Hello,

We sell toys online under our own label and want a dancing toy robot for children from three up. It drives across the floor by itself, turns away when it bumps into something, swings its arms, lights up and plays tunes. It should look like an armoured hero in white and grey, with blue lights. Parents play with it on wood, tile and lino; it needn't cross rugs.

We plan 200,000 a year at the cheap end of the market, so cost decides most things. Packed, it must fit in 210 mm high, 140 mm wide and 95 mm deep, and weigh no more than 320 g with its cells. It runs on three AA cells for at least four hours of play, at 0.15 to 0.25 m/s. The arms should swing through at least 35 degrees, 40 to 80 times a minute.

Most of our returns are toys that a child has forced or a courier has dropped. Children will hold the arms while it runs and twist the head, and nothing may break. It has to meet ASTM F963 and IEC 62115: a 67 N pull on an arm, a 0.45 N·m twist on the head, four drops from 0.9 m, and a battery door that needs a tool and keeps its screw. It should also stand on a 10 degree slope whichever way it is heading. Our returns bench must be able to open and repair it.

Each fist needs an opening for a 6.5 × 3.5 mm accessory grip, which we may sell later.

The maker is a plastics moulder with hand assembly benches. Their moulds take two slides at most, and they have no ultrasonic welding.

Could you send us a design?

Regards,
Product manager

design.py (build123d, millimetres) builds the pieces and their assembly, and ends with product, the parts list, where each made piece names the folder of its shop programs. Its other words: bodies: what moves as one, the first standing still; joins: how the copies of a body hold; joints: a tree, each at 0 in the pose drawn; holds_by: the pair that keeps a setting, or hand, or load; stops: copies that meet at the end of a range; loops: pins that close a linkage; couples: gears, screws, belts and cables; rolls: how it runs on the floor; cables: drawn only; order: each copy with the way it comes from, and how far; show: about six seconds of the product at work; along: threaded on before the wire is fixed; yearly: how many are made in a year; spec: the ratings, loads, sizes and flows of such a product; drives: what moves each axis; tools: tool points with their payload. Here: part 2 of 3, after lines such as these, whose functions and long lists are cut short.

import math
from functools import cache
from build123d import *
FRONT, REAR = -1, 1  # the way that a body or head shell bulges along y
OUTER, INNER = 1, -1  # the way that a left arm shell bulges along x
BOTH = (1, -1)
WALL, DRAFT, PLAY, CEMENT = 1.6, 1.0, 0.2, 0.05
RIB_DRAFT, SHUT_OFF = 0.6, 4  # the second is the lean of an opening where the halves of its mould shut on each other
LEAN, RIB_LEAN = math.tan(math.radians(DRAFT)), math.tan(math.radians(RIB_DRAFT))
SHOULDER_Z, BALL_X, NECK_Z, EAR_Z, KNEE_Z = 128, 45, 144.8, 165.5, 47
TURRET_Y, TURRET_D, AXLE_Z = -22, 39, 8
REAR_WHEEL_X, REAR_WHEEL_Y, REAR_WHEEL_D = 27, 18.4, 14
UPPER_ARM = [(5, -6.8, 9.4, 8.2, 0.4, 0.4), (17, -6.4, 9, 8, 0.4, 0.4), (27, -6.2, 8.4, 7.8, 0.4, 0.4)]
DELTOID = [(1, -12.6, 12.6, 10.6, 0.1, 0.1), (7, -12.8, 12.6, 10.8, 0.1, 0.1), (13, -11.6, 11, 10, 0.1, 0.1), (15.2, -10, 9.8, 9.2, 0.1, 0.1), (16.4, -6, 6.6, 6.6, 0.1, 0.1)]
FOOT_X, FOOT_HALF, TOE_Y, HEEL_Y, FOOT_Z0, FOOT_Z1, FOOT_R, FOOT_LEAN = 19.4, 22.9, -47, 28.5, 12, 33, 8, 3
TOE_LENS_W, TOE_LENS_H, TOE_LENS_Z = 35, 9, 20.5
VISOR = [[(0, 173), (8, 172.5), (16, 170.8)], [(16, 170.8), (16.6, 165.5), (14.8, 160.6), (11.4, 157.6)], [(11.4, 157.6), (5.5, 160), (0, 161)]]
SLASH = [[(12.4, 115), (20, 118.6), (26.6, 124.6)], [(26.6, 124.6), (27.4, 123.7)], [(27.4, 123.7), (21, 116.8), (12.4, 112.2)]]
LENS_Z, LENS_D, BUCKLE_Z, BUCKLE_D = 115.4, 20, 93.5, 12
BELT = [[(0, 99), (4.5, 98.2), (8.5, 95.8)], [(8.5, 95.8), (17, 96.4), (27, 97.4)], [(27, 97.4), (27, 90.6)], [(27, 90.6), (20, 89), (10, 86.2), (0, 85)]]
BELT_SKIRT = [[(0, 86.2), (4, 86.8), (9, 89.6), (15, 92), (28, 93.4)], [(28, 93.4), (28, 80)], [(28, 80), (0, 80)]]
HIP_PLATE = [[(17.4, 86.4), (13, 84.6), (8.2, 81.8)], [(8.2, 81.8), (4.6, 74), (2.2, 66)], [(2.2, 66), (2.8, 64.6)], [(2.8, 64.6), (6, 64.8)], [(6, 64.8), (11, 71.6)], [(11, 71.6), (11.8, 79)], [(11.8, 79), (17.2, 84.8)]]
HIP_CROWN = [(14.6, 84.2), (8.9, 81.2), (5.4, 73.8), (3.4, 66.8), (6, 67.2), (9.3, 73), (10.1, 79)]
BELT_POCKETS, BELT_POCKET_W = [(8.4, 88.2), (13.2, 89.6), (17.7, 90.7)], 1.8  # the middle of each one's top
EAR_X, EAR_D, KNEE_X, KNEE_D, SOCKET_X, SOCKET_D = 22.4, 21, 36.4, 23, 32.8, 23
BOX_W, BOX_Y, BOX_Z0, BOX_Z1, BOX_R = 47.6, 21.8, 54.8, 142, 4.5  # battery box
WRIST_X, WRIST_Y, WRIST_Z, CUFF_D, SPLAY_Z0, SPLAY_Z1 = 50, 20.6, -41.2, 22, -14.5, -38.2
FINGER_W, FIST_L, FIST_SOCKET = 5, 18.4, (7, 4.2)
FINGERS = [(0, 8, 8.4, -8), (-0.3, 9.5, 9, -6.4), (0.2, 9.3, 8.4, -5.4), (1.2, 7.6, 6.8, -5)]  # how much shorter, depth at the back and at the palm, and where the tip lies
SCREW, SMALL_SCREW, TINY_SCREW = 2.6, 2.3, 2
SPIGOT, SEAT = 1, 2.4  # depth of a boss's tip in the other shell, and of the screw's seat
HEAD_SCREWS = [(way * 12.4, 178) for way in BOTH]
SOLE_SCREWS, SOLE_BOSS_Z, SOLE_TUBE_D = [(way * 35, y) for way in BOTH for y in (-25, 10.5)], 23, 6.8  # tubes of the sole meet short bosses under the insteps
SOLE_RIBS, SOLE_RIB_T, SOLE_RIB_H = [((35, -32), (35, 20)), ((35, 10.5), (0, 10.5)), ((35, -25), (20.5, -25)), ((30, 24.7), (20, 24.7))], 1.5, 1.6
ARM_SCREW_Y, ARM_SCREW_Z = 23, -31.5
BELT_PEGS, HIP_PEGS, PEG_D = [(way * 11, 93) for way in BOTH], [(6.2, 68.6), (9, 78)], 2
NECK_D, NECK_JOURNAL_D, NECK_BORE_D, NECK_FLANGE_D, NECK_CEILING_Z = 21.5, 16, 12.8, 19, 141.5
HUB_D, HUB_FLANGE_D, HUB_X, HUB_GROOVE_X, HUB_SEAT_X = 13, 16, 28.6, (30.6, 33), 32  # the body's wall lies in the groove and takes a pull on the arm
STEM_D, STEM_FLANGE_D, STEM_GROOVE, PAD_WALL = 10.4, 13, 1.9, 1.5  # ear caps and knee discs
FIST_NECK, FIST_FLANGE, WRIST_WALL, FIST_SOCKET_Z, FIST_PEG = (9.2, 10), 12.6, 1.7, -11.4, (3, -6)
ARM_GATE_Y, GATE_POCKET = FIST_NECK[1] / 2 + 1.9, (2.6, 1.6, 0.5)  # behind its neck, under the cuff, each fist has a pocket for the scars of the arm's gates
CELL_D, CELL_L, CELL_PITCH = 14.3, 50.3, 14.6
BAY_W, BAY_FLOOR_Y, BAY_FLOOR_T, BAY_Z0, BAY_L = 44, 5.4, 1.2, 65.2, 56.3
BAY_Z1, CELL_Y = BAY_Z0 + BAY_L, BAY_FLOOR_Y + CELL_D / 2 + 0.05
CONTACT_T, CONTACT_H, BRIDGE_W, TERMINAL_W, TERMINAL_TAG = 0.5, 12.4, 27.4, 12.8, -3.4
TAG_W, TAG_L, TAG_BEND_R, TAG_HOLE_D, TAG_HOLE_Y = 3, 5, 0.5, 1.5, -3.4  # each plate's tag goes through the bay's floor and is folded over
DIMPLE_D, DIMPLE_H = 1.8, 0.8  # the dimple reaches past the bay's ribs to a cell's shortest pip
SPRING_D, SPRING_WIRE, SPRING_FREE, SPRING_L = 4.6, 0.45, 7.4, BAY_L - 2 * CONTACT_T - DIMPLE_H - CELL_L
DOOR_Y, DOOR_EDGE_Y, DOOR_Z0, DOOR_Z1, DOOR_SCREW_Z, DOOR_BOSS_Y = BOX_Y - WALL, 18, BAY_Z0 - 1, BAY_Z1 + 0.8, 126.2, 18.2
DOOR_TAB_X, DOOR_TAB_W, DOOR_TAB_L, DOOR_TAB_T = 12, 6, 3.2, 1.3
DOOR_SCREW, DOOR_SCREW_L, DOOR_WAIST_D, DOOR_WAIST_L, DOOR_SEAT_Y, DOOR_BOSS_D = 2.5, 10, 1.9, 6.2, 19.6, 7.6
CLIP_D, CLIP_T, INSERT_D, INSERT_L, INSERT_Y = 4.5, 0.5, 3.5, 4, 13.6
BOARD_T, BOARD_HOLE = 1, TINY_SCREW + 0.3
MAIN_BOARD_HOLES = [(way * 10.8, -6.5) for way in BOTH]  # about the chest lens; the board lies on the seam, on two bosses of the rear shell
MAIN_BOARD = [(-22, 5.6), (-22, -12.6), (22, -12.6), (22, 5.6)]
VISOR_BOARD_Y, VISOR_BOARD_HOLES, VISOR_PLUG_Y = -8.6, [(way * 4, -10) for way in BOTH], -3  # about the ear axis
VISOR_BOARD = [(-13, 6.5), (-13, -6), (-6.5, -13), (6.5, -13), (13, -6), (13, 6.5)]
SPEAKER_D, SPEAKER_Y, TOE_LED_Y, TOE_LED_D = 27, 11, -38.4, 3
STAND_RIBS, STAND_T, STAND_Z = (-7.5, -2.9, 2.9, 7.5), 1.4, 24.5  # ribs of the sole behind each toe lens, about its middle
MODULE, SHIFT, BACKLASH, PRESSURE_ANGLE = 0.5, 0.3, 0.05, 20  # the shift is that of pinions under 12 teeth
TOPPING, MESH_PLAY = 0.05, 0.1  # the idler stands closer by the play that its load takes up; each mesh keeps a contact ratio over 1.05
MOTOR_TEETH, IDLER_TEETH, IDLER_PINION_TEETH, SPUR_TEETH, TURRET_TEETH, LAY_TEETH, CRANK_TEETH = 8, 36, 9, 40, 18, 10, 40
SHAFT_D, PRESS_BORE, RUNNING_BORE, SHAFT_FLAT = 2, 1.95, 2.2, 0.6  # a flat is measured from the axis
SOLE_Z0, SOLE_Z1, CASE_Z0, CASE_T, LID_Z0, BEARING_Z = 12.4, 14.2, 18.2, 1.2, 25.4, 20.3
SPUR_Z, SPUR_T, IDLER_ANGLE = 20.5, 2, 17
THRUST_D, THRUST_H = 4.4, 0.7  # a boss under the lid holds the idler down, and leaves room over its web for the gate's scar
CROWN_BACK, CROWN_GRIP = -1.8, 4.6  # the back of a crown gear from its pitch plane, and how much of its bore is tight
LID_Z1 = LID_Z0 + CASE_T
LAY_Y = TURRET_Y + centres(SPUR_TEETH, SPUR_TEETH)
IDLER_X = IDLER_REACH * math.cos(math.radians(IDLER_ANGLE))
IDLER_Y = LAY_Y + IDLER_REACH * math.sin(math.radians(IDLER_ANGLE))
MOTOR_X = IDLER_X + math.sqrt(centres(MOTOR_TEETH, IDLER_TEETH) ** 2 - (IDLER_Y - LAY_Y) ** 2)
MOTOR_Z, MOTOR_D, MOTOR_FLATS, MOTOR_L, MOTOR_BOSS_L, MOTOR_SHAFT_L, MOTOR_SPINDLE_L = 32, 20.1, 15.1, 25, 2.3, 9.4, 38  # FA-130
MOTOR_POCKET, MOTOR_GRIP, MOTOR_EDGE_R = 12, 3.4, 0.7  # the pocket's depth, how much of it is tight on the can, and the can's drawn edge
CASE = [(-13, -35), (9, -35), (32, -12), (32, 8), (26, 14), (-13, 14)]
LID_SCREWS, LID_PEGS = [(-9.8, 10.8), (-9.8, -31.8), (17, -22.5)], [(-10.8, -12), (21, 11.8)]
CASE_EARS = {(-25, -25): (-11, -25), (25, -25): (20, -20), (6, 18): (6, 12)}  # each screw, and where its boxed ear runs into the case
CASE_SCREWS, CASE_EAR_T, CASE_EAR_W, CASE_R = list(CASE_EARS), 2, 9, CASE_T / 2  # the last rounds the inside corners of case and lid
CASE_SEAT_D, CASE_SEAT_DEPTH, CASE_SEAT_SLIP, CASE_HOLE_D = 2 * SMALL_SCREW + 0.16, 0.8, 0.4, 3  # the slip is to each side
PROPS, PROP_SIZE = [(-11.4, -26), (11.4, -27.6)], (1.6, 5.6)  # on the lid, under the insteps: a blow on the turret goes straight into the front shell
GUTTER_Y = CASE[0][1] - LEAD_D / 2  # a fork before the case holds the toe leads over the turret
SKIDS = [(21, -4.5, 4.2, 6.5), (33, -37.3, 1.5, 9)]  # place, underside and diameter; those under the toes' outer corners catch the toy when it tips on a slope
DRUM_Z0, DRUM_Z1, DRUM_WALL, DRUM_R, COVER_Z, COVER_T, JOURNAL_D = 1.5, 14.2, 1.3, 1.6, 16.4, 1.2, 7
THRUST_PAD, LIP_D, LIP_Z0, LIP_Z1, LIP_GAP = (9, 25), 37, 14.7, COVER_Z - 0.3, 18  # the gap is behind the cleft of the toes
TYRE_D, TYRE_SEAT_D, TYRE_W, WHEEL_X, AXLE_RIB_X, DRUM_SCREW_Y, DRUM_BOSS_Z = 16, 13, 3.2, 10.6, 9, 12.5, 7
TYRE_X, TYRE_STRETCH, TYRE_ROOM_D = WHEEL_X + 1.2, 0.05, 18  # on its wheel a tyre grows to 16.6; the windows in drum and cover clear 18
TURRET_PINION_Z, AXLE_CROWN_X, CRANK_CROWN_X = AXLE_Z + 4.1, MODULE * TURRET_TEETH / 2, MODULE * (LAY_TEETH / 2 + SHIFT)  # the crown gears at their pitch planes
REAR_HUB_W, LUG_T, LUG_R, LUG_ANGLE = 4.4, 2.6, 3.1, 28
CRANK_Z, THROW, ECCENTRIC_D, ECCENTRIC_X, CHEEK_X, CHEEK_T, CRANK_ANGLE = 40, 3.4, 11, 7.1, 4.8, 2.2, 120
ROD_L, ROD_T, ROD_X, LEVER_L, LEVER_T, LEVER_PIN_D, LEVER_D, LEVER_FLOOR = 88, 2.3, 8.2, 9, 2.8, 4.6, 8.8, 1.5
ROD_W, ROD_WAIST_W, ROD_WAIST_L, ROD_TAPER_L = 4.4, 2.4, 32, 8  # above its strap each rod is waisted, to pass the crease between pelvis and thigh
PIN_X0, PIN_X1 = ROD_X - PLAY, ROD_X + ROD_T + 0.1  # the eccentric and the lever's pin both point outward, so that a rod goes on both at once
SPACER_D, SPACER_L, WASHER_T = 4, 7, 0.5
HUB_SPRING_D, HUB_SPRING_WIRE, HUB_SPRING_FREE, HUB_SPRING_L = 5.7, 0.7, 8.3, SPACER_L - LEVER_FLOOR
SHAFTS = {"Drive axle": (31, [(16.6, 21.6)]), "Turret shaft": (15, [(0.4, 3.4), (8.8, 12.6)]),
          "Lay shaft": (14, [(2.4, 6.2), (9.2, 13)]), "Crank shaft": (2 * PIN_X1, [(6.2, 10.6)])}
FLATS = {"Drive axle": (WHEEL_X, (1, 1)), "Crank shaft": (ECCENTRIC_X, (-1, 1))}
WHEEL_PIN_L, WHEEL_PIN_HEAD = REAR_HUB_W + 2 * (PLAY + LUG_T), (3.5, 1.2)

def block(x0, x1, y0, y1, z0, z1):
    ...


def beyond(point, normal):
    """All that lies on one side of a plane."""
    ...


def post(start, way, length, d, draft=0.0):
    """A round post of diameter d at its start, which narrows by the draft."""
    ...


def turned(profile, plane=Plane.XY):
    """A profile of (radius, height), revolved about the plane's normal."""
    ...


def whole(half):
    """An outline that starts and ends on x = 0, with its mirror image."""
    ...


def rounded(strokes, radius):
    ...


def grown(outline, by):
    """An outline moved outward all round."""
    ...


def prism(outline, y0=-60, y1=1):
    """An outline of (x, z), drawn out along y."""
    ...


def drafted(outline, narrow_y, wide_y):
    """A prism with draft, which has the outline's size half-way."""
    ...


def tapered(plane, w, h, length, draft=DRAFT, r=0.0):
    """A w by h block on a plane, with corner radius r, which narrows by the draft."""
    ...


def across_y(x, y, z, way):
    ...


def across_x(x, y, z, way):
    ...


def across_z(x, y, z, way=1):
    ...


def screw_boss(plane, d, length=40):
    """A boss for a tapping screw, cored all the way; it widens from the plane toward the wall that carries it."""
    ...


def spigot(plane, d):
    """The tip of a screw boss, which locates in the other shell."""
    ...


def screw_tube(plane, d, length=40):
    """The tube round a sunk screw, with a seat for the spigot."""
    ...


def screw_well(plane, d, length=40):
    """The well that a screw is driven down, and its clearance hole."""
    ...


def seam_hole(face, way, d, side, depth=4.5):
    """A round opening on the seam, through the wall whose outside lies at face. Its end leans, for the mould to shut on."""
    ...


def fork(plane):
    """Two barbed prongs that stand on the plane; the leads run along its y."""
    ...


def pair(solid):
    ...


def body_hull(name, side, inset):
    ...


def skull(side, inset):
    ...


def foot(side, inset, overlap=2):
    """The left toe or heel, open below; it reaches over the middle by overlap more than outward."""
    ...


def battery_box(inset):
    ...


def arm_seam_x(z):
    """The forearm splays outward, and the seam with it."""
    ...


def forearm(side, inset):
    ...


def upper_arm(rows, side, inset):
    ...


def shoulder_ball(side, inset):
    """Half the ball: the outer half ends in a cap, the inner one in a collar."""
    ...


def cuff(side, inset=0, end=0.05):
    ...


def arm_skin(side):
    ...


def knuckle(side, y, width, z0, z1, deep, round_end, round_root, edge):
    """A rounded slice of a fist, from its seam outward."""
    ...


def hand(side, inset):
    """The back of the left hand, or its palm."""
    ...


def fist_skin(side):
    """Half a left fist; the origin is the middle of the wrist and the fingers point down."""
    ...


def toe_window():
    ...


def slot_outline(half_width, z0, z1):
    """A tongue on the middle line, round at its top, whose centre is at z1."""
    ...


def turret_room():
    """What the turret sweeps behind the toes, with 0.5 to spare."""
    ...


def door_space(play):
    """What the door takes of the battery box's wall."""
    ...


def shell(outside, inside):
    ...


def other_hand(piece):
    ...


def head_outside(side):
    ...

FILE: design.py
@cache
def head_inside(side):
    with BuildPart(mode=Mode.PRIVATE) as room:
        add(skull(side, WALL - 0.2))
        add(pair(beyond((EAR_X - PAD_WALL, 0, 0), (1, side * LEAN, 0))), mode=Mode.SUBTRACT)
        add([seam_hole((0, 0, NECK_CEILING_Z - 1.8), (0, 0, -1), NECK_BORE_D, side, 13.8), *pair(seam_hole((EAR_X, 0, EAR_Z), (1, 0, 0), STEM_D + 0.3, side))])
        add(post((0, 0, NECK_Z + 0.25 + WALL), (0, 0, 1), 6, NECK_D - 2 * WALL))  # inside the collar
        if side == FRONT:
            add([screw_boss(across_y(x, 0, z, side), SCREW, 22) for x, z in HEAD_SCREWS], mode=Mode.SUBTRACT)
            add([screw_boss(across_y(x, VISOR_BOARD_Y - BOARD_T, EAR_Z + z, side), TINY_SCREW, 14) for x, z in VISOR_BOARD_HOLES], mode=Mode.SUBTRACT)
        else:
            r = SPEAKER_D / 2
            seat = turned([(r - 1, 0), (r + CEMENT, 0), (r + CEMENT, -1.6), (r + 1.1, -1.6), (r + 1.4, 14), (r - 1.3, 14)], across_y(0, SPEAKER_Y, EAR_Z, 1))
            add([seat, *(screw_tube(across_y(x, 0, z, side), SCREW, 24) for x, z in HEAD_SCREWS)], mode=Mode.SUBTRACT)
    return Compound(room.part.solids())


def make_head_front():
    return shell(head_outside(FRONT), head_inside(FRONT))


def make_head_rear():
    return shell(head_outside(REAR), head_inside(REAR))


def arm_screw_plane(way):
    """Where the forearm's screw boss meets its tube, clear of the slanting seam."""
    return across_x(arm_seam_x(ARM_SCREW_Z) - 1, ARM_SCREW_Y, ARM_SCREW_Z, way)


@cache
def arm_outside(side):
    with BuildPart(mode=Mode.PRIVATE) as part:
        add(arm_skin(side))
        if side == INNER:
            hub, flange, (x0, x1), r = HUB_D / 2, HUB_FLANGE_D / 2, HUB_GROOVE_X, LEVER_D / 2 + 0.15
            add(turned([(0, HUB_X), (flange - 0.3, HUB_X), (flange, HUB_X + 0.3), (flange, x0 - 0.4), (flange - 0.4, x0), (hub, x0 + 0.05), (hub, x1 - 0.05), (flange + 0.2, x1), (flange + 0.2, x1 + 0.8), (0, x1 + 0.8)], Plane.YZ))
            seat = turned([(0, HUB_X - 1), (r + 0.3, HUB_X - 1), (r + 0.3, HUB_X), (r, HUB_X + 0.3), (r, HUB_SEAT_X), (0, HUB_SEAT_X)], Plane.YZ)
            add([seat, screw_well(arm_screw_plane(INNER), SMALL_SCREW, 16)], mode=Mode.SUBTRACT)
        else:
            add([screw_boss(arm_screw_plane(OUTER), SMALL_SCREW, 3), spigot(arm_screw_plane(OUTER), SMALL_SCREW), spigot(across_x(BALL_X, 0, 0, side), SCREW)])
    return part.part.solid()


@cache
def arm_inside(side):
    with BuildPart(mode=Mode.PRIVATE) as room:
        add(forearm(side, WALL - 0.1))
        add(beyond((WRIST_X, 0, SPLAY_Z1 + 1.7), (side * LEAN, 0, -1)), mode=Mode.SUBTRACT)
        add(cuff(side, WALL, WRIST_WALL))
        add(tapered(across_x(WRIST_X - side, WRIST_Y, WRIST_Z + 1, side), FIST_NECK[1] + 0.45, 4, FIST_NECK[0] / 2 + 1.15, SHUT_OFF))
        add(upper_arm([*UPPER_ARM[:-1], (UPPER_ARM[-1][0] - 1.5, *UPPER_ARM[-1][1:])], side, WALL))
        add(upper_arm(DELTOID, side, WALL))
        add(shoulder_ball(side, WALL))
        if side == INNER:
            add([screw_tube(across_x(BALL_X, 0, 0, side), SCREW, 14), screw_tube(arm_screw_plane(side), SMALL_SCREW, 16)], mode=Mode.SUBTRACT)
            add(post((BALL_X, 0, 0), (-1, 0, 0), BALL_X - HUB_SEAT_X, SCREW + 0.55, RIB_DRAFT))
        else:
            add([screw_boss(across_x(BALL_X, 0, 0, side), SCREW, 15), screw_boss(arm_screw_plane(side), SMALL_SCREW, 16)], mode=Mode.SUBTRACT)
    return Compound(room.part.solids())


@cache
def make_left_arm_outer():
    return shell(arm_outside(OUTER), arm_inside(OUTER))


@cache
def make_left_arm_inner():
    return shell(arm_outside(INNER), arm_inside(INNER))


def make_right_arm_outer():
    return other_hand(make_left_arm_outer())


def make_right_arm_inner():
    return other_hand(make_left_arm_inner())


@cache
def fist_outside(side):
    with BuildPart(mode=Mode.PRIVATE) as part:
        add(fist_skin(side))
        add(tapered(across_x(0, 0, 0.8, side), FIST_NECK[1], 3.4, FIST_NECK[0] / 2, SHUT_OFF))
        add(tapered(across_x(0, 0, WRIST_WALL + 0.85, side), FIST_FLANGE, 1.5, FIST_FLANGE / 2 - 0.4))
        if side == INNER:
            add(turned([(0, 0), (PEG_D / 2 - CEMENT, 0), (PEG_D / 2 - CEMENT - 0.03, 2.7), (PEG_D / 2 - 0.35, 3), (0, 3)], across_x(0, *FIST_PEG, 1)))  # locates the halves for cementing
    return part.part.solid()


@cache
def fist_inside(side):
    with BuildPart(mode=Mode.PRIVATE) as room:
        add(hand(side, WALL))
        add(beyond((0, 0, -1.7), (side * LEAN, 0, 1)), mode=Mode.SUBTRACT)
        add(knuckle(side, 0, 16.2, -15.8, -8.6, 5.6, 4.4, 1.2, 1))
        for k, (short, outer, inner, _) in enumerate(FINGERS):
            add(knuckle(side, (k - 1.5) * FINGER_W, 3, short - FIST_L + WALL, -9, (outer if side == OUTER else inner) - WALL, 4.8, 1, 0.9))
        add(tapered(across_x(0, 0, 0.5, side), FIST_NECK[1] - 2.6, 7, FIST_NECK[0] / 2 - 1.3, SHUT_OFF))
        add(tapered(across_x(0, -10, FIST_SOCKET_Z, side), 7, FIST_SOCKET[1] + 0.2, FIST_SOCKET[0] / 2, SHUT_OFF))  # the socket's edges lean
        add(tapered(across_x(0, ARM_GATE_Y, -0.15, side), GATE_POCKET[0], 2 * GATE_POCKET[2], GATE_POCKET[1], SHUT_OFF))
        if side == INNER:
            add(tapered(across_x(0, -3.4, -8.1, side), 7.6, 2.8, 8.4, 2, 1))  # inside the thumb
            add(knuckle(side, -6.2, 5.2, -8.2, -2.3, 7.6, 1, 4, 1))  # and inside its ball
        plane = across_x(0, *FIST_PEG, side)
        add(screw_boss(plane, PEG_D / 0.8, 12) if side == OUTER else post(plane.origin, plane.z_dir, 12, PEG_D + 0.8, -RIB_DRAFT), mode=Mode.SUBTRACT)
    return Compound(room.part.solids())


@cache
def make_left_fist_outer():
    return shell(fist_outside(OUTER), fist_inside(OUTER))


@cache
def make_left_fist_inner():
    return shell(fist_outside(INNER), fist_inside(INNER))


def make_right_fist_outer():
    return other_hand(make_left_fist_outer())


def make_right_fist_inner():
    return other_hand(make_left_fist_inner())


# ---- Lenses and trim ----


@cache
def visor_sides():
    with BuildPart(mode=Mode.PRIVATE) as front:
        add(skull(FRONT, -0.1) & prism(whole(VISOR)))
        add(skull(FRONT, WALL - 0.2 + CEMENT) & prism(grown(whole(VISOR), 1.4)))  # flange
    return front.part.solid(), skull(FRONT, WALL + 0.8)


def make_visor():
    return shell(*visor_sides())


@cache
def chest_lens_sides():
    """The round lens and both slashes are one moulding, on a web behind the chest."""
    r, axis = LENS_D / 2 - 0.05, across_y(0, 0, LENS_Z, FRONT)
    web = [[(0, 127), (6, 125.4), (10.2, 120.8), (12.4, 117)], [(12.4, 117), (19.4, 120.2), (25.6, 125.4)], [(25.6, 125.4), (27.4, 122.6)], [(27.4, 122.6), (21.8, 115.4), (11.4, 110.2)], [(11.4, 110.2), (6.4, 105.4), (0, 103.8)]]
    with BuildPart(mode=Mode.PRIVATE) as front:
        with BuildSketch():
            with BuildLine():
                Polyline((5.6, 23.6), (6.6, 23.6), (7.4, 24.6), (r - 0.8, 24.6), (r - 0.1, 23.8), (r, 17), (0, 17), (0, 24.9))
                TangentArc((0, 24.9), (5.6, 23.6), tangent=(1, 0))
            make_face()
        revolve(axis=Axis.Y)
    lens = front.part.solid().mirror(Plane.XZ).translate((0, 0, LENS_Z))
    with BuildPart(mode=Mode.PRIVATE) as front:
        add(body_hull("chest", FRONT, WALL - 0.2 + CEMENT) & drafted(whole(web), -25, -3))
        add([lens, *pair(body_hull("chest", FRONT, -0.9) & drafted(SLASH, -24, -4))])
    with BuildPart(mode=Mode.PRIVATE) as back:
        add(body_hull("chest", FRONT, WALL + 1))
        add(turned([(0, 15), (r - 1.4, 15), (r - 1.6, 22.3), (4, 22.3), (0, 23.2)], axis))
    return front.part.solid(), back.part.solid()


def make_chest_lens():
    return shell(*chest_lens_sides())


@cache
def toe_lens_sides():
    lower, upper = [(-1.25, -2.8), (1.25, -2.8), (1.25, 1.1), (0, 1.9), (-1.25, 1.1)], [(0, 1.9), (1.25, 2.7), (1.25, 3.7), (-1.25, 3.7), (-1.25, 2.7)]
    ribs = [[(FOOT_X + 3.3 * k / 2 + x, TOE_LENS_Z + z) for x, z in (upper if k % 2 else lower)] for k in range(-8, 9)]  # a honeycomb
    flange = tapered(across_y(FOOT_X, -38, TOE_LENS_Z, FRONT), 22, TOE_LENS_H + 3.2, 12)
    with BuildPart(mode=Mode.PRIVATE) as front:
        add(foot(FRONT, -0.8, 0) & drafted(toe_window(), -52, -32))
        add([foot(FRONT, -1.2, 0) & prism(rib, -52, -40) for rib in ribs])
        add(foot(FRONT, WALL + CEMENT) & flange)
    with BuildPart(mode=Mode.PRIVATE) as back:
        add([foot(FRONT, WALL + 1, 0), turret_room(), turret_room().translate((2 * FOOT_X, 0, 0))])
    return front.part.solid(), back.part.solid()


def make_toe_lens():
    return shell(*toe_lens_sides())


def pelvis_back(pegs, length):
    """What lies behind trim that is cemented to the pelvis."""
    return body_hull("pelvis", FRONT, -CEMENT).cut(*((post((x, -25, z), (0, 1, 0), 20, PEG_D) - body_hull("pelvis", FRONT, length)) for x, z in pegs))


@cache
def belt_sides():
    r, axis, skirt = BUCKLE_D / 2, across_y(0, 0, BUCKLE_Z, FRONT), drafted(whole(BELT_SKIRT), 1, -31)
    with BuildPart(mode=Mode.PRIVATE) as front:
        add(body_hull("pelvis", FRONT, -2.1))
        add(skirt - body_hull("pelvis", FRONT, -1.3), mode=Mode.SUBTRACT)
        pockets = [block(way * x - BELT_POCKET_W / 2, way * x + BELT_POCKET_W / 2, -30, 0, 82, z) for x, z in BELT_POCKETS for way in BOTH]
        add([pocket - body_hull("pelvis", FRONT, -1) for pocket in pockets], mode=Mode.SUBTRACT)
        add(turned([(0, 17), (r + 5, 18), (r + 0.6, 22), (0, 22)], axis) - skirt)
        add(drafted(whole(BELT), -30, -0.1), mode=Mode.INTERSECT)
        add(turned([(0, 16), (r + 0.3, 16), (r, 23.5), (r - 0.5, 24.2), (r - 1.1, 24.2), (r - 1.5, 23), (r - 2.1, 23), (r - 3.4, 23.8), (0, 24.2)], axis))
        add([block(x - 0.3, x + 0.3, -23.1, -25, BUCKLE_Z - 4, BUCKLE_Z + 4) & post(axis.origin, axis.z_dir, 30, 2 * r - 3.8) for x in (-2.7, -0.9, 0.9, 2.7)], mode=Mode.SUBTRACT)
    with BuildPart(mode=Mode.PRIVATE) as back:
        add(pelvis_back(BELT_PEGS, WALL + 0.6))
        add(post((0, -15, BUCKLE_Z), axis.z_dir, 6.6, BUCKLE_D - 2.6, DRAFT))
    return front.part.solid(), back.part.solid()


def make_belt():
    return shell(*belt_sides())


@cache
def hip_plate_sides():
    with BuildPart(mode=Mode.PRIVATE) as front:
        add(body_hull("pelvis", FRONT, -1.3) & prism(HIP_PLATE))
        add(body_hull("pelvis", FRONT, -1.8) & prism(HIP_CROWN))
    return front.part.solid(), pelvis_back(HIP_PEGS, WALL + 0.4).solid()


@cache
def make_left_hip_plate():
    return shell(*hip_plate_sides())


def make_right_hip_plate():
    return other_hand(make_left_hip_plate())


def seam_cap(face, hollow):
    """A cap whose grooved stem is trapped between two shells; face runs from its rim to its centre."""
    stem, flange, bore, end = STEM_D / 2, STEM_FLANGE_D / 2, STEM_D / 2 - 1.3, -STEM_GROOVE - 1.1
    with BuildPart() as part:
        with BuildSketch(Plane.XZ):
            Polygon((stem, 0), *face, (0, hollow), (bore - 0.15, hollow), (bore, end), (flange, end), (flange, -STEM_GROOVE - 0.04), (stem, -STEM_GROOVE), align=None)
        revolve(axis=Axis.Z)
    return part.part


def make_ear_cap():
    r = EAR_D / 2
    return seam_cap([(r, 0.06), (r - 0.2, 0.9), (7.9, 3), (7.6, 3.3), (6.7, 3.3), (6, 4.8), (5.4, 5.1), (0, 5.2)], 3.6)


def make_knee_disc():
    r = KNEE_D / 2
    return seam_cap([(r, 0.06), (r - 0.1, 1), (r - 0.6, 1.7), (r - 1.8, 2.1), (5, 2.4), (4.5, 3.3), (3.8, 3.6), (0, 3.7)], 1.2)


def door_tab_play():
    """The room between the door's tabs and the wall that they hook behind."""
    return block(-BOX_W / 2, BOX_W / 2, DOOR_Y - PLAY, BOX_Y, DOOR_Z0 - DOOR_TAB_L - 1, DOOR_Z0 + PLAY)


def make_battery_door():
    with BuildPart() as part:
        add(battery_box(0))
        add(door_space(PLAY), mode=Mode.INTERSECT)
        add(prism(slot_outline(DOOR_BOSS_D / 2, BAY_Z1 - 0.5, DOOR_SCREW_Z), DOOR_Y, BOX_Y))
        add(post((0, DOOR_Y, DOOR_SCREW_Z), (0, -1, 0), DOOR_Y - DOOR_BOSS_Y, DOOR_BOSS_D, DRAFT))
        with BuildSketch(Plane.XZ.offset(-DOOR_Y)):
            with Locations(*((way * DOOR_TAB_X, DOOR_Z0 - DOOR_TAB_L) for way in BOTH)):
                Rectangle(DOOR_TAB_W, DOOR_TAB_L + 2.4, align=(Align.CENTER, Align.MIN))
        extrude(amount=DOOR_TAB_T + PLAY)
        add(door_tab_play(), mode=Mode.SUBTRACT)
        with Locations(across_y(0, BOX_Y, DOOR_SCREW_Z, 1)):
            CounterBoreHole(DOOR_SCREW / 2 + 0.1, DOOR_SCREW + 0.2, BOX_Y - DOOR_SEAT_Y)
    return part.part


# ---- Sole, gearbox and turret ----


def wheel_lug(way):
    """One side of a rear wheel's fork, about the wheel's middle: wide at its root, with a gusset on its outer face."""
    axle_z, x, angle = REAR_WHEEL_D / 2, way * (REAR_HUB_W / 2 + PLAY + LUG_T / 2), math.radians(LUG_ANGLE)
    apex = axle_z - LUG_R / math.sin(angle)
    half = (SOLE_Z0 - apex) * math.tan(angle)
    with BuildPart(mode=Mode.PRIVATE) as lug:
        with BuildSketch(Plane.YZ.offset(x)):
            Polygon((0, apex), (half, SOLE_Z0), (-half, SOLE_Z0), align=None)
            fillet(vertices().sort_by(Axis.Y)[0], LUG_R)
        extrude(amount=LUG_T, both=True)
        add(tapered(across_z(x, 0, SOLE_Z0, -1), LUG_T, 3 * half, SOLE_Z0, RIB_DRAFT), mode=Mode.INTERSECT)
        add(tapered(across_z(x + way * 2.2, 0, SOLE_Z0, -1), 4, 1.4, 3.2) - beyond((x + way * 4, 0, SOLE_Z0), (way, 0, -1)))
    return lug.part.solid()


def lamp_stand():
    """Ribs that take a blow on the left toe lens, with a cradle for its LED between the middle two."""
    with BuildPart(mode=Mode.PRIVATE) as stand:
        add([tapered(across_z(FOOT_X + x, TOE_LED_Y + 1, SOLE_Z1), STAND_T, 16, STAND_Z - SOLE_Z1, RIB_DRAFT) for x in STAND_RIBS])
        add(beyond((0, TOE_LED_Y - 1, STAND_Z), (0, 1, 1)), mode=Mode.SUBTRACT)
        add(tapered(across_z(FOOT_X, TOE_LED_Y - 0.8, SOLE_Z1), 2 * STAND_RIBS[2], 1.6, TOE_LENS_Z + TOE_LED_D / 2 - SOLE_Z1, RIB_DRAFT))
        with BuildSketch(across_y(FOOT_X, TOE_LED_Y + 1, TOE_LENS_Z, FRONT)):
            SlotCenterPoint((0, TOE_LED_D), (0, 0), TOE_LED_D + 2 * CEMENT)
        extrude(amount=4, mode=Mode.SUBTRACT)
        add(foot(FRONT, WALL + 1.1), mode=Mode.INTERSECT)
    return stand.part.solids()


def turret_opening():
    """The sole's opening for the drum, its lip, and the room over this for the cover's rim."""
    r, lip = TURRET_D / 2 + 0.7, LIP_D / 2
    return turned([(0, SOLE_Z0), (r + 0.05, SOLE_Z0), (r, LIP_Z0), (lip, LIP_Z0), (lip, LIP_Z1 - 0.3), (lip + 0.3, LIP_Z1), (r - 0.1, LIP_Z1), (r + 0.1, LID_Z1), (0, LID_Z1)], across_z(0, TURRET_Y, 0))


def make_sole():
    """The plate under both feet, with the forks of the rear wheels, four skids, the turret's lip and the stands of the toe lamps."""
    wheels = [(way * REAR_WHEEL_X, REAR_WHEEL_Y) for way in BOTH]
    with BuildPart() as part:
        add([foot(side, WALL + 0.25) & block(0, 60, -60, 60, SOLE_Z0, SOLE_Z1) for side in BOTH])
        add(lamp_stand())
        mirror(about=Plane.YZ)
        for rib in SOLE_RIBS:
            with BuildSketch(Plane.XY.offset(SOLE_Z1)):
                SlotArc(Edge.make_line(*rib), SOLE_RIB_T)
                mirror(about=Plane.YZ)
            extrude(amount=SOLE_RIB_H, taper=DRAFT)
        add(post((0, TURRET_Y, SOLE_Z1), (0, 0, 1), LIP_Z1 - SOLE_Z1, TURRET_D + 4.4, DRAFT))
        add(turret_opening(), mode=Mode.SUBTRACT)
        add(tapered(across_z(0, TURRET_Y - 20, SOLE_Z0), LIP_GAP, 20, LIP_Z1 - SOLE_Z0, -DRAFT), mode=Mode.SUBTRACT)
        with BuildSketch(Plane.XY.offset(SOLE_Z0)):
            with Locations(*wheels):
                Rectangle(REAR_HUB_W + 2 * PLAY, 11)
        extrude(amount=SOLE_Z1 - SOLE_Z0, mode=Mode.SUBTRACT)
        add([post((x, y, SOLE_BOSS_Z), (0, 0, -1), SOLE_BOSS_Z - SOLE_Z1, SOLE_TUBE_D, -RIB_DRAFT) for x, y in SOLE_SCREWS])
        add([screw_well(across_z(x, y, SOLE_BOSS_Z + SEAT - 1.2, -1), SMALL_SCREW, 12) for x, y in SOLE_SCREWS], mode=Mode.SUBTRACT)
        add([wheel_lug(way).translate((x, y, 0)) for x, y in wheels for way in BOTH])
        add([post((x - WHEEL_PIN_L / 2, y, REAR_WHEEL_D / 2), (1, 0, 0), WHEEL_PIN_L, SHAFT_D + 0.05) for x, y in wheels], mode=Mode.SUBTRACT)
        for skid_x, y, z, d in SKIDS:
            r = d / 2
            for x in (skid_x, -skid_x):
                add(turned([(0, z), (r - 1.6, z), (r - 0.6, z + 0.5), (r - 0.1, z + 1.6), (r + 0.1, SOLE_Z0), (0, SOLE_Z0)], across_z(x, y, 0)))
                add(post((x, y, SOLE_Z1), (0, 0, -1), SOLE_Z1 - z - 1.4, d - 2.2, DRAFT), mode=Mode.SUBTRACT)
        add([post((x, y, CASE_Z0 + CASE_SEAT_DEPTH), (0, 0, -1), CASE_Z0 + CASE_SEAT_DEPTH - SOLE_Z1, 2 * SMALL_SCREW, -DRAFT) for x, y in CASE_SCREWS])
        add([post((x, y, CASE_Z0 + CASE_SEAT_DEPTH), (0, 0, -1), CASE_Z0 + 1.6 - SOLE_Z1, 0.8 * SMALL_SCREW, RIB_DRAFT) for x, y in CASE_SCREWS], mode=Mode.SUBTRACT)
    return part.part


def case_ear(screw, inset, z, draft):
    with BuildPart(mode=Mode.PRIVATE) as ear:
        with BuildSketch(Plane.XY.offset(z)):
            SlotArc(Edge.make_line(screw, CASE_EARS[screw]), CASE_EAR_W - 2 * inset)
        extrude(amount=LID_Z0 - z, taper=draft)
    return ear.part.solid()

def upright(edges):
    """Those of the edges that rise, with or without draft."""
    return [e for e in edges if e.bounding_box().size.Z > e.length / 2]


def ear_pocket(screw, box):
    """The room over a case screw, with round corners."""
    with BuildPart(mode=Mode.PRIVATE) as pocket:
        add(case_ear(screw, CASE_T + 0.1, CASE_Z0 + CASE_EAR_T, -RIB_DRAFT))
        add(box, mode=Mode.SUBTRACT)
        fillet(upright(pocket.edges(Select.NEW)), CASE_R + 0.1)
        fillet(pocket.faces().sort_by(Axis.Z)[0].edges(), CASE_R)
    return pocket.part.solid()


def gear_room():
    """The room for the gears, between the bosses of the lid's screws and pegs, with round corners."""
    floor = CASE_Z0 + CASE_T
    with BuildPart(mode=Mode.PRIVATE) as room:
        with BuildSketch(Plane.XY.offset(floor)):
            add(rounded(grown(CASE, -CASE_T - 0.1), 2))
        extrude(amount=LID_Z0 - floor, taper=-RIB_DRAFT)
        add([post((x, y, floor), (0, 0, 1), LID_Z0 - floor, d, RIB_DRAFT) for places, d in ((LID_SCREWS, 2 * SMALL_SCREW + 0.6), (LID_PEGS, 3.4)) for x, y in places], mode=Mode.SUBTRACT)
        fillet(upright(room.edges(Select.NEW)), CASE_R + 0.1)
        fillet(room.faces().sort_by(Axis.Z)[0].edges(), CASE_R)
    return room.part.solid()


def make_gearbox_case():
    floor = CASE_Z0 + CASE_T
    with BuildPart() as part:
        with BuildSketch(Plane.XY.offset(CASE_Z0)):
            add(rounded(CASE, 3.2))
        box = extrude(amount=LID_Z0 - CASE_Z0, taper=RIB_DRAFT)
        add([case_ear(screw, 0, CASE_Z0, RIB_DRAFT) for screw in CASE_SCREWS])
        fillet(upright(part.edges(Select.NEW)), CASE_R)
        add([gear_room(), *(ear_pocket(screw, box) for screw in CASE_SCREWS)], mode=Mode.SUBTRACT)
        add([block(-1.2, 1.2, GUTTER_Y - 2, GUTTER_Y + 2, CASE_Z0, floor), fork(Plane((0, GUTTER_Y, floor), x_dir=(0, 1, 0), z_dir=(0, 0, 1)))[0]])
        add([turned([(0, LID_Z0), (0.9, LID_Z0), (0.9, LID_Z1), (0.6, LID_Z1 + 0.3), (0, LID_Z1 + 0.3)], across_z(x, y, 0)) for x, y in LID_PEGS])
        add([post((x, y, floor), (0, 0, 1), BEARING_Z - floor, d) for x, y, d in ((0, TURRET_Y, JOURNAL_D + 2.8), (0, LAY_Y, 5), (IDLER_X, IDLER_Y, 4.6))])
        fillet(part.edges(Select.LAST).group_by(Axis.Z)[0], CASE_R)
        with Locations(*((x, y, LID_Z0) for x, y in LID_SCREWS)):
            Hole(0.4 * SMALL_SCREW, 5.8)
        with BuildSketch(Plane.XY.offset(CASE_Z0)):
            with Locations(CASE_SCREWS[0]):
                Circle(CASE_SEAT_D / 2)
            with Locations(CASE_SCREWS[1]):
                SlotCenterToCenter(2 * CASE_SEAT_SLIP, CASE_SEAT_D)
            with Locations(CASE_SCREWS[2]):
                Circle(CASE_SEAT_D / 2 + CASE_SEAT_SLIP)
        extrude(amount=CASE_SEAT_DEPTH, mode=Mode.SUBTRACT)
        with Locations(*((x, y, CASE_Z0 + CASE_EAR_T) for x, y in CASE_SCREWS)):
            Hole(CASE_HOLE_D / 2, CASE_EAR_T)
        add([bore(across_z(0, TURRET_Y, CASE_Z0), JOURNAL_D + PLAY, BEARING_Z - CASE_Z0), bore(across_z(0, LAY_Y, CASE_Z0), RUNNING_BORE, BEARING_Z - CASE_Z0)], mode=Mode.SUBTRACT)
        with Locations((IDLER_X, IDLER_Y, BEARING_Z)):
            Hole(SHAFT_D / 2 + 0.03, BEARING_Z - floor + 0.3)
    return part.part


def bore(plane, d, length, lead=0.3):
    """A hole with a lead-in at each end."""
    r = d / 2
    return turned([(0, 0), (r + lead, 0), (r, lead), (r, length - lead), (r + lead, length), (0, length)], plane)


def keyed_bore(length, lead=0.3):
    """A tight bore along z for a shaft's end, with its flat on +x."""
    return bore(Plane.XY, PRESS_BORE, length, lead) - beyond((SHAFT_FLAT - 0.01, 0, 0), (1, 0, 0))


def motor_section(grow=0.0):
    with BuildSketch(mode=Mode.PRIVATE) as section:
        Circle(MOTOR_D / 2 + grow)
        Rectangle(MOTOR_FLATS + 2 * grow, MOTOR_D + 8, mode=Mode.INTERSECT)
    return section.sketch


def motor_hollow():
    """The room for the pinion, under the motor's pocket."""
    with BuildPart(mode=Mode.PRIVATE) as room:
        with BuildSketch(across_z(MOTOR_X, LAY_Y, LID_Z0)):
            add(motor_section(0.05))
        extrude(amount=MOTOR_Z - CASE_T - LID_Z0, taper=RIB_DRAFT)
        fillet(upright(room.edges()), CASE_R + 0.1)
        fillet(room.faces().sort_by(Axis.Z)[-1].edges(), CASE_R)
    return room.part.solid()


def make_gearbox_lid():
    """The lid carries the motor's pocket, the two cheeks of the crank shaft, and the props under the insteps."""
    motor = lambda z: across_z(MOTOR_X, LAY_Y, z)
    with BuildPart() as part:
        with BuildSketch(Plane.XY.offset(LID_Z0)):
            add(rounded(CASE, 3.2))
        extrude(amount=CASE_T)
        with BuildSketch(motor(LID_Z1)):
            add(motor_section(1.55))
        extrude(amount=MOTOR_Z + MOTOR_POCKET - LID_Z1, taper=DRAFT)
        add(motor_hollow(), mode=Mode.SUBTRACT)
        with BuildSketch(motor(MOTOR_Z)):
            add(motor_section(-0.03))
        seat = extrude(amount=MOTOR_GRIP, mode=Mode.PRIVATE)
        add(seat.fillet(CASE_R, seat.faces().sort_by(Axis.Z)[0].edges()), mode=Mode.SUBTRACT)
        with BuildSketch(motor(MOTOR_Z + MOTOR_GRIP)):
            add(motor_section(-0.03))
        extrude(amount=MOTOR_POCKET, taper=-DRAFT, mode=Mode.SUBTRACT)
        add(tapered(motor(MOTOR_Z + MOTOR_GRIP + 0.2), 2 * MOTOR_FLATS, MOTOR_D - 3.6, MOTOR_POCKET, -DRAFT), mode=Mode.SUBTRACT)  # a straight way for the eccentric and its ram
        add([tapered(across_z(x, y, LID_Z1), *PROP_SIZE, 6) & foot(FRONT, WALL + 0.1).translate((x - FOOT_X, 0, 0)) for x, y in PROPS])
        with BuildPart(mode=Mode.PRIVATE) as cheek:
            add(tapered(across_z(CHEEK_X + CHEEK_T / 2, LAY_Y, LID_Z1), CHEEK_T, 9, CRANK_Z + 4.3 - LID_Z1, RIB_DRAFT))
            fillet(cheek.faces().sort_by(Axis.Z)[-1].edges().filter_by(Axis.X), 4)
        add(pair(cheek.part.solid()))
        add(post((IDLER_X - 0.01, IDLER_Y, LID_Z1), (0, 0, 1), 1.8, 4.8))
        fillet([e for wire in part.faces().filter_by(Plane.XY).filter_by_position(Axis.Z, LID_Z1 - 0.01, LID_Z1 + 0.01)[0].inner_wires() for e in wire.edges()], CASE_R - 0.1)
        add([post((0, y, LID_Z1), (0, 0, 1), 0.6, 4.8) for y in (TURRET_Y, LAY_Y)])
        add(post((IDLER_X, IDLER_Y, LID_Z0), (0, 0, -1), THRUST_H, THRUST_D, 10))
        add([bore(across_z(0, y, LID_Z0), RUNNING_BORE, CASE_T + 0.6) for y in (TURRET_Y, LAY_Y)], mode=Mode.SUBTRACT)
        add([post((IDLER_X, IDLER_Y, LID_Z0 - THRUST_H), (0, 0, 1), 1.9 + THRUST_H, SHAFT_D + 0.06), post((-10, LAY_Y, CRANK_Z), (1, 0, 0), 18, RUNNING_BORE)], mode=Mode.SUBTRACT)
        with BuildSketch(Plane.XY.offset(LID_Z0)):
            with Locations(*LID_SCREWS):
                Circle(SMALL_SCREW / 2 + 0.15)
            with Locations(*LID_PEGS):
                Circle(0.95)
            with Locations((MOTOR_X, LAY_Y)):
                Circle(3.15)
        extrude(amount=MOTOR_Z - LID_Z0, mode=Mode.SUBTRACT)
    return part.part


def axle_rib(z, way):
    """A rib that reaches from z to the axle, and forms half of its bearing."""
    rib = tapered(across_z(AXLE_RIB_X + 0.7, 0, z, way), 1.4, 8, abs(AXLE_Z - z), RIB_DRAFT)
    return pair(rib - post((0, 0, AXLE_Z), (1, 0, 0), 12, RUNNING_BORE))


def tyre_windows(z, thickness):
    """Openings for both tyres in a plate at z."""
    half = math.sqrt((TYRE_ROOM_D / 2) ** 2 - (min(abs(z - AXLE_Z), abs(z + thickness - AXLE_Z))) ** 2)
    return pair(tapered(across_z(TYRE_X + TYRE_W / 2 - 0.2, 0, z), TYRE_W + 2, 2 * half, thickness, 0, 0.6))


def crown_trough():
    """The room for the axle's crown gear, which dips into the drum's floor."""
    return post((AXLE_CROWN_X - 1, 0, AXLE_Z), (1, 0, 0), 3.4, 11.2)


def make_turret_drum():
    r, floor = TURRET_D / 2, DRUM_Z0 + 1.2
    with BuildPart() as part:
        with BuildSketch(Plane.XZ):
            Polygon((0, DRUM_Z0), (r - 0.25, DRUM_Z0), (r, DRUM_Z1), (r - DRUM_WALL, DRUM_Z1), (r - DRUM_WALL - 0.25, floor), (0, floor), align=None)
            fillet([v for v in vertices() if v.X > 1 and v.Y < DRUM_Z0 + 0.1], DRUM_R)
            fillet([v for v in vertices() if v.X > 1 and abs(v.Y - floor) < 0.01], 0.4)
        revolve(axis=Axis.Z)
        add(axle_rib(floor, 1))
        screws = [across_z(0, way * DRUM_SCREW_Y, DRUM_BOSS_Z, -1) for way in BOTH]
        add([screw_tube(plane, SMALL_SCREW, DRUM_BOSS_Z - floor) for plane in screws])
        add([screw_well(plane, SMALL_SCREW, DRUM_BOSS_Z) for plane in screws], mode=Mode.SUBTRACT)
        add(tyre_windows(DRUM_Z0, floor - DRUM_Z0), mode=Mode.SUBTRACT)
        add(crown_trough(), mode=Mode.SUBTRACT)
    return part.part


def make_turret_cover():
    """Its skirt locates the drum; the sole's lip runs round the skirt, between the drum and the rim."""
    r, top, inner, skirt, boss = TURRET_D / 2, COVER_Z + COVER_T, TURRET_D / 2 - DRUM_WALL - 0.12, DRUM_Z1 - 1, TURRET_PINION_Z + 3.4
    with BuildPart() as part:
        with BuildSketch(Plane.XZ):
            Polygon((0, boss), (2.6, boss), (2.8, COVER_Z), (inner - 1.15, COVER_Z), (inner - 1, skirt), (inner - 0.3, skirt), (inner - 0.04, skirt + 0.4), (inner, COVER_Z),
                    (r, COVER_Z), (r, top), (JOURNAL_D / 2, top), (JOURNAL_D / 2, BEARING_Z - 0.3), (JOURNAL_D / 2 - 0.3, BEARING_Z), (0, BEARING_Z), align=None)
        revolve(axis=Axis.Z)
        with BuildSketch(Plane.XY.offset(top)):
            SlotOverall(THRUST_PAD[1], THRUST_PAD[0], rotation=90)
        extrude(amount=CASE_Z0 - 0.02 - top, taper=20)
        add(axle_rib(COVER_Z, -1))
        for way in BOTH:
            plane = across_z(0, way * DRUM_SCREW_Y, DRUM_BOSS_Z)
            add([screw_boss(plane, SMALL_SCREW, COVER_Z - DRUM_BOSS_Z), spigot(plane, SMALL_SCREW)])
        add([bore(across_z(0, 0, boss), RUNNING_BORE, BEARING_Z - boss), *tyre_windows(COVER_Z, COVER_T)], mode=Mode.SUBTRACT)
    return part.part


def make_drive_wheel():
    r = TYRE_SEAT_D / 2
    with BuildPart() as part:
        with BuildSketch(Plane.XZ):
            Polygon((0, 0), (2.2, 0), (2.2, 0.3), (r + 0.7, 0.3), (r + 0.7, 1.2), (r, 1.2), (r, 4.1), (r - 0.3, 4.4), (r - 1.1, 4.4), (r - 1.2, 1.5), (2.3, 1.5), (2.2, 4.8), (0, 4.8), align=None)
        revolve(axis=Axis.Z)
        add(keyed_bore(4.8), mode=Mode.SUBTRACT)
    return part.part


def make_tyre():
    with BuildPart() as part:
        with BuildSketch():
            Circle(TYRE_D / 2)
            Circle((1 - TYRE_STRETCH) * TYRE_SEAT_D / 2, mode=Mode.SUBTRACT)
        extrude(amount=TYRE_W)
        fillet([e for e in part.edges().filter_by(GeomType.CIRCLE) if e.radius > TYRE_D / 2 - 0.1], 0.6)
    return part.part


def make_rear_wheel():
    r, hub = REAR_WHEEL_D / 2, REAR_HUB_W / 2
    with BuildPart() as part:
        with BuildSketch(Plane.XZ):
            Polygon((0, 0), (r, 0), (r - 0.05, 1.8), (r - 1.9, 1.8), (r - 2.1, 0.6), (2.5, 0.6), (2.3, hub), (0, hub), align=None)
            fillet([v for v in vertices() if v.X > r - 0.1 and v.Y > 1], 1.1)
            mirror(about=Plane.XZ)
        revolve(axis=Axis.Z)
        add(bore(Plane.XY.offset(-hub), RUNNING_BORE, REAR_HUB_W), mode=Mode.SUBTRACT)
    return part.part




@cache
def gear_face(teeth):
    """An involute gear with a tooth on +x; small pinions are shifted and topped."""
    shift, angle = SHIFT * (teeth < 12), math.radians(PRESSURE_ANGLE)
    pitch = MODULE * teeth / 2
    base, root, tip = pitch * math.cos(angle), pitch + MODULE * (shift - 1.25) - MESH_PLAY * (teeth == IDLER_PINION_TEETH or teeth == SPUR_TEETH), pitch + MODULE * (shift + 1) - TOPPING * (teeth < 12)
    involute = lambda a: math.tan(a) - a
    half = lambda r: (math.pi / 2 + 2 * shift * math.tan(angle) - BACKLASH / MODULE) / teeth + involute(angle) - involute(math.acos(min(base / r, 1)))
    start = max(base, root)
    radii = [start + (tip - start) * f for f in (0, 0.12, 0.35, 0.65, 1)]
    edges = []
    for k in range(teeth):
        at = lambda r, way, k=k: Vector(r, 0).rotate(Axis.Z, 360 * k / teeth + way * math.degrees(half(r)))
        edges += [Edge.make_spline([at(r, -1) for r in radii]), Edge.make_line(at(tip, -1), at(tip, 1)), Edge.make_spline([at(r, 1) for r in radii[::-1]])]
        gap = [at(start, 1), *((at(root, 1), at(root, -1, k + 1)) if root < base else ()), at(start, -1, k + 1)]
        edges += [Edge.make_line(a, b) for a, b in zip(gap, gap[1:])]
    return Face(Wire(edges))


def spur_gear(teeth, width, hub_d=0, length=0):
    with BuildPart() as part:
        with BuildSketch():
            add(gear_face(teeth))
        extrude(amount=width)
        if hub_d:
            with BuildSketch(Plane.XY.offset(width)):
                Circle(hub_d / 2)
            extrude(amount=length - width)
        add(bore(Plane.XY, PRESS_BORE, length or width, 0.3 if teeth > 12 else 0.1), mode=Mode.SUBTRACT)
    return part.part


def make_motor_pinion():
    return spur_gear(MOTOR_TEETH, 4)


def make_lay_pinion():
    """It goes on with its gate's scar up, clear of the lid."""
    return spur_gear(LAY_TEETH, 4)


def make_spur_gear():
    return spur_gear(SPUR_TEETH, SPUR_T, 4.8, 4.6)


def make_turret_pinion():
    return spur_gear(TURRET_TEETH, 2.2, 4.8, 3.2)


def make_idler_gear():
    """A pinion under a wheel, running free on a pin."""
    with BuildPart() as part:
        with BuildSketch():
            add(gear_face(IDLER_PINION_TEETH))
        extrude(amount=SPUR_T + 0.5)
        with BuildSketch(Plane.XY.offset(SPUR_T + 0.5)):
            add(gear_face(IDLER_TEETH))
        extrude(amount=1.6)
        Hole(RUNNING_BORE / 2 - 0.02, 10)
    return part.part


def crown_gear(teeth, inner, outer, tip, hub):
    """z = 0 is the pitch plane. inner, outer: radius, and the tooth's width at its root and its tip there.
    hub: its two ends. The rear one bears on the shaft's bearing, which sets the mesh and takes its thrust."""
    root, back = -0.6, CROWN_BACK
    section = lambda r, low, high: Wire.make_polygon([(r, -low / 2, root), (r, low / 2, root), (r, high / 2, tip), (r, -high / 2, tip)])
    with BuildPart() as part:
        with BuildSketch(Plane.XY.offset(back)):
            Circle(outer[0] + 0.15)
        extrude(amount=root - back)
        with PolarLocations(0, teeth):
            add(Solid.make_loft([section(*inner), section(*outer)], ruled=True))
        add([post((0, 0, root), (0, 0, 1), hub[1] - root, 4.8, DRAFT), post((0, 0, back), (0, 0, -1), back - hub[0], 4.8, DRAFT)])
        add(bore(Plane.XY.offset(back), PRESS_BORE, CROWN_GRIP, 0.1), mode=Mode.SUBTRACT)
        add([post((0, 0, z), (0, 0, way), 10, PRESS_BORE + 0.2, -RIB_DRAFT) for z, way in ((back, -1), (back + CROWN_GRIP, 1))], mode=Mode.SUBTRACT)
    return part.part


def make_axle_crown():
    """Its teeth start far enough out to clear the pinion when that sinks by its end float and the axle rises in its bearings."""
    return crown_gear(TURRET_TEETH, (4.4, 1, 0.46), (5.2, 1.48, 0.2), 0.42, (AXLE_CROWN_X - AXLE_RIB_X, 3.6))


def make_crank_crown():
    return crown_gear(CRANK_TEETH, (9.8, 1.02, 0.42), (11.1, 1.52, 0.2), 0.5, (CRANK_CROWN_X - CHEEK_X - 0.1, CRANK_CROWN_X + CHEEK_X))


def make_eccentric():
    """Its flange lies toward the cheek, and the flat of its bore toward its throw."""
    flange, length = PIN_X0 - ECCENTRIC_X, PIN_X1 - ECCENTRIC_X
    with BuildPart() as part:
        with BuildSketch():
            with Locations((THROW, 0)):
                Circle(ECCENTRIC_D / 2 + 0.9)
        extrude(amount=flange)
        with BuildSketch(Plane.XY.offset(flange)):
            with Locations((THROW, 0)):
                Circle(ECCENTRIC_D / 2)
        extrude(amount=length - flange)
        chamfer(part.faces().sort_by(Axis.Z)[-1].edges(), 0.3)
        with BuildSketch(Plane.XY.offset(length)) as pocket:
            with Locations((THROW, 0)):
                Circle(ECCENTRIC_D / 2 - 1.3)
            Circle(2.3, mode=Mode.SUBTRACT)
            fillet(pocket.vertices().filter_by(lambda v: abs(v.Y) > 1), 0.7)
        extrude(amount=-ROD_T, mode=Mode.SUBTRACT)
        add(keyed_bore(length, 0.15), mode=Mode.SUBTRACT)
    return part.part


def make_push_rod():
    """It is the same either way over."""
    flank = [(0, ROD_WAIST_W / 2), (ROD_WAIST_L, ROD_WAIST_W / 2), (ROD_WAIST_L + ROD_TAPER_L, ROD_W / 2), (ROD_L, ROD_W / 2)]
    with BuildPart() as part:
        with BuildSketch():
            Circle(ECCENTRIC_D / 2 + 1.7)
            with Locations((ROD_L, 0)):
                Circle(LEVER_PIN_D / 2 + 1.5)
            Polygon(*((x, -y) for x, y in flank), *flank[::-1], align=None)
            fillet([v for v in vertices() if abs(v.Y) > 0.1], 4)
            Circle((ECCENTRIC_D + PLAY) / 2, mode=Mode.SUBTRACT)
            with Locations((ROD_L, 0)):
                Circle((LEVER_PIN_D + PLAY) / 2, mode=Mode.SUBTRACT)
        extrude(amount=ROD_T)
    return part.part


def make_arm_lever():
    """Along z, measured from the robot's middle: the lever, a pin for the rod, and a sleeve whose end rubs on the arm's hub."""
    r, pin = LEVER_D / 2, LEVER_PIN_D / 2
    with BuildPart() as part:
        with BuildSketch(Plane.XY.offset(PIN_X0 - LEVER_T)):
            Circle(r + 1.2)
            SlotCenterPoint((LEVER_L / 2, 0), (LEVER_L, 0), 6.4)
        extrude(amount=LEVER_T)
        add(turned([(0, PIN_X0), (r + 0.18, PIN_X0), (r, HUB_SEAT_X - 0.3), (r - 0.3, HUB_SEAT_X), (0, HUB_SEAT_X)]))
        add(turned([(0, PIN_X0), (pin, PIN_X0), (pin, PIN_X1 - 0.3), (pin - 0.3, PIN_X1), (0, PIN_X1)], across_z(LEVER_L, 0, 0)))
        add(post((0, 0, HUB_SEAT_X - LEVER_FLOOR), (0, 0, -1), HUB_SEAT_X, 6.2, -RIB_DRAFT), mode=Mode.SUBTRACT)
        add([post((0, 0, 0), (0, 0, 1), 40, SPACER_D + 0.3), post((LEVER_L, 0, PIN_X1), (0, 0, -1), PIN_X1, 2, RIB_DRAFT)], mode=Mode.SUBTRACT)
    return part.part


def shaft_flats(name):
    """For each flat: its side along x, and where it starts and ends."""
    length, (shoulder, sides) = SHAFTS[name][0], FLATS.get(name, (0, ()))
    return list(zip(sides, (0, length / 2 + shoulder), (length / 2 - shoulder, length)))


def shaft(name):
    with BuildPart() as part:
        Cylinder(SHAFT_D / 2, SHAFTS[name][0], align=(Align.CENTER, Align.CENTER, Align.MIN))
        chamfer(part.edges().filter_by(GeomType.CIRCLE), 0.2)
        for side, start, end in shaft_flats(name):
            add(block(side * SHAFT_FLAT, side * SHAFT_D, -SHAFT_D, SHAFT_D, start, end), mode=Mode.SUBTRACT)
    return part.part


def make_drive_axle():
    return shaft("Drive axle")


def make_turret_shaft():
    return shaft("Turret shaft")


def make_lay_shaft():
    return shaft("Lay shaft")


def make_crank_shaft():
    return shaft("Crank shaft")


def revolved(*profile):
    with BuildPart() as part:
        with BuildSketch(Plane.XZ):
            Polygon(*profile, align=None)
        revolve(axis=Axis.Z)
    return part.part


def sleeve(outside, inside, length):
    return revolved((inside / 2, 0), (outside / 2, 0), (outside / 2, length), (inside / 2, length))


def make_hub_spring():
    return sleeve(HUB_SPRING_D, HUB_SPRING_D - 2 * HUB_SPRING_WIRE, HUB_SPRING_L)


# ---- Contacts and boards ----


BRIDGE, TERMINAL = (BRIDGE_W, [way * CELL_PITCH / 2 for way in BOTH], 0), (TERMINAL_W, [0], TERMINAL_TAG)  # width, and the places of the dimples and the tag


def contact_outline(width, tag):
    """Corners (x, y, radius) of a contact plate with its tag."""
    w, t = width / 2, TAG_W / 2
    return [(w, 0, 0.5), (w, CONTACT_H, 0.5), (-w, CONTACT_H, 0.5), (-w, 0, 0.5), (tag - t, 0, 0), (tag - t, -TAG_L, 1), (tag + t, -TAG_L, 1), (tag + t, 0, 0)]


def dimple(x, z):
    """The cone that stands on the plate at z = CONTACT_T, or its hollow at z = 0."""
    return turned([(0, z), (DIMPLE_D / 2 + DIMPLE_H, z), (DIMPLE_D / 2, z + DIMPLE_H), (0, z + DIMPLE_H)], across_z(x, CELL_Y - BAY_FLOOR_Y, 0))


def flat_contact(width, dimples, tag):
    """A plate as it leaves the die."""
    corners = contact_outline(width, tag)
    with BuildPart(mode=Mode.PRIVATE) as part:
        with BuildSketch():
            Polygon(*((x, y) for x, y, _ in corners), align=None)
            for radius in (0.5, 1):
                fillet([v for v in vertices() if any(r == radius and math.dist((v.X, v.Y), (x, y)) < 0.001 for x, y, r in corners)], radius)
            with Locations((tag, TAG_HOLE_Y)):
                Circle(TAG_HOLE_D / 2, mode=Mode.SUBTRACT)
        extrude(amount=CONTACT_T)
        add([dimple(x, CONTACT_T) for x in dimples])
        add([dimple(x, 0) for x in dimples], mode=Mode.SUBTRACT)
    return part.part


def fitted_contact(width, dimples, tag):
    """A plate with its tag folded flat against the bay's floor."""
    flat, start, allowance = flat_contact(width, dimples, tag), TAG_BEND_R - BAY_FLOOR_T, math.pi / 2 * (TAG_BEND_R + CONTACT_T / 2)
    fold = Axis((0, start, CONTACT_T + TAG_BEND_R), (-1, 0, 0))
    with BuildPart() as part:
        add(flat & beyond((0, start, 0), (0, 1, 0)))
        revolve(part.faces().sort_by(Axis.Y)[0], fold, 90)
        add((flat.translate((0, allowance, 0)) & beyond((0, start, 0), (0, -1, 0))).rotate(fold, 90))
    return part.part


def make_bridge_contact():
    return fitted_contact(*BRIDGE)


def make_terminal_contact():
    return fitted_contact(*TERMINAL)


def make_contact_spring():
    return sleeve(SPRING_D, SPRING_D - 2 * SPRING_WIRE, SPRING_L)


def board(outline, holes):
    with BuildPart() as part:
        with BuildSketch():
            Polygon(*outline, align=None)
            with Locations(*holes):
                Circle(BOARD_HOLE / 2, mode=Mode.SUBTRACT)
        extrude(amount=BOARD_T)
    return part.part


def make_main_board():
    return board(MAIN_BOARD, MAIN_BOARD_HOLES)


def make_visor_board():
    return board(VISOR_BOARD, VISOR_BOARD_HOLES)


# ---- Bought parts ----


def make_screw(d, length):
    """A pan-head tapping screw."""
    return revolved((0, -length), (0.1 * d, -length), (d / 2, 0.8 * d - length), (d / 2, 0), (0.95 * d, 0), (0.95 * d, 0.48 * d), (0.63 * d, 0.83 * d), (0, 0.83 * d))


def make_door_screw():
    """A captive pan-head screw, waisted under its head."""
    r, waist = DOOR_SCREW / 2, DOOR_WAIST_D / 2
    return revolved((0, -DOOR_SCREW_L), (r - 0.3, -DOOR_SCREW_L), (r, 0.3 - DOOR_SCREW_L), (r, -DOOR_WAIST_L), (waist, -DOOR_WAIST_L), (waist, 0), (2 * r, 0), (2 * r, 0.9), (1.45, 2.1), (0, 2.1))


def make_door_clip():
    """DIN 6799, open toward +x."""
    with BuildPart() as part:
        with BuildSketch():
            Circle(CLIP_D / 2)
            Circle(DOOR_WAIST_D / 2, mode=Mode.SUBTRACT)
            Rectangle(CLIP_D, 0.85 * DOOR_WAIST_D, align=(Align.MIN, Align.CENTER), mode=Mode.SUBTRACT)
        extrude(amount=CLIP_T)
    return part.part


def make_door_insert():
    return revolved((DOOR_SCREW / 2, 0), (DOOR_SCREW / 2, -INSERT_L), (INSERT_D / 2, -INSERT_L), (INSERT_D / 2, 0))
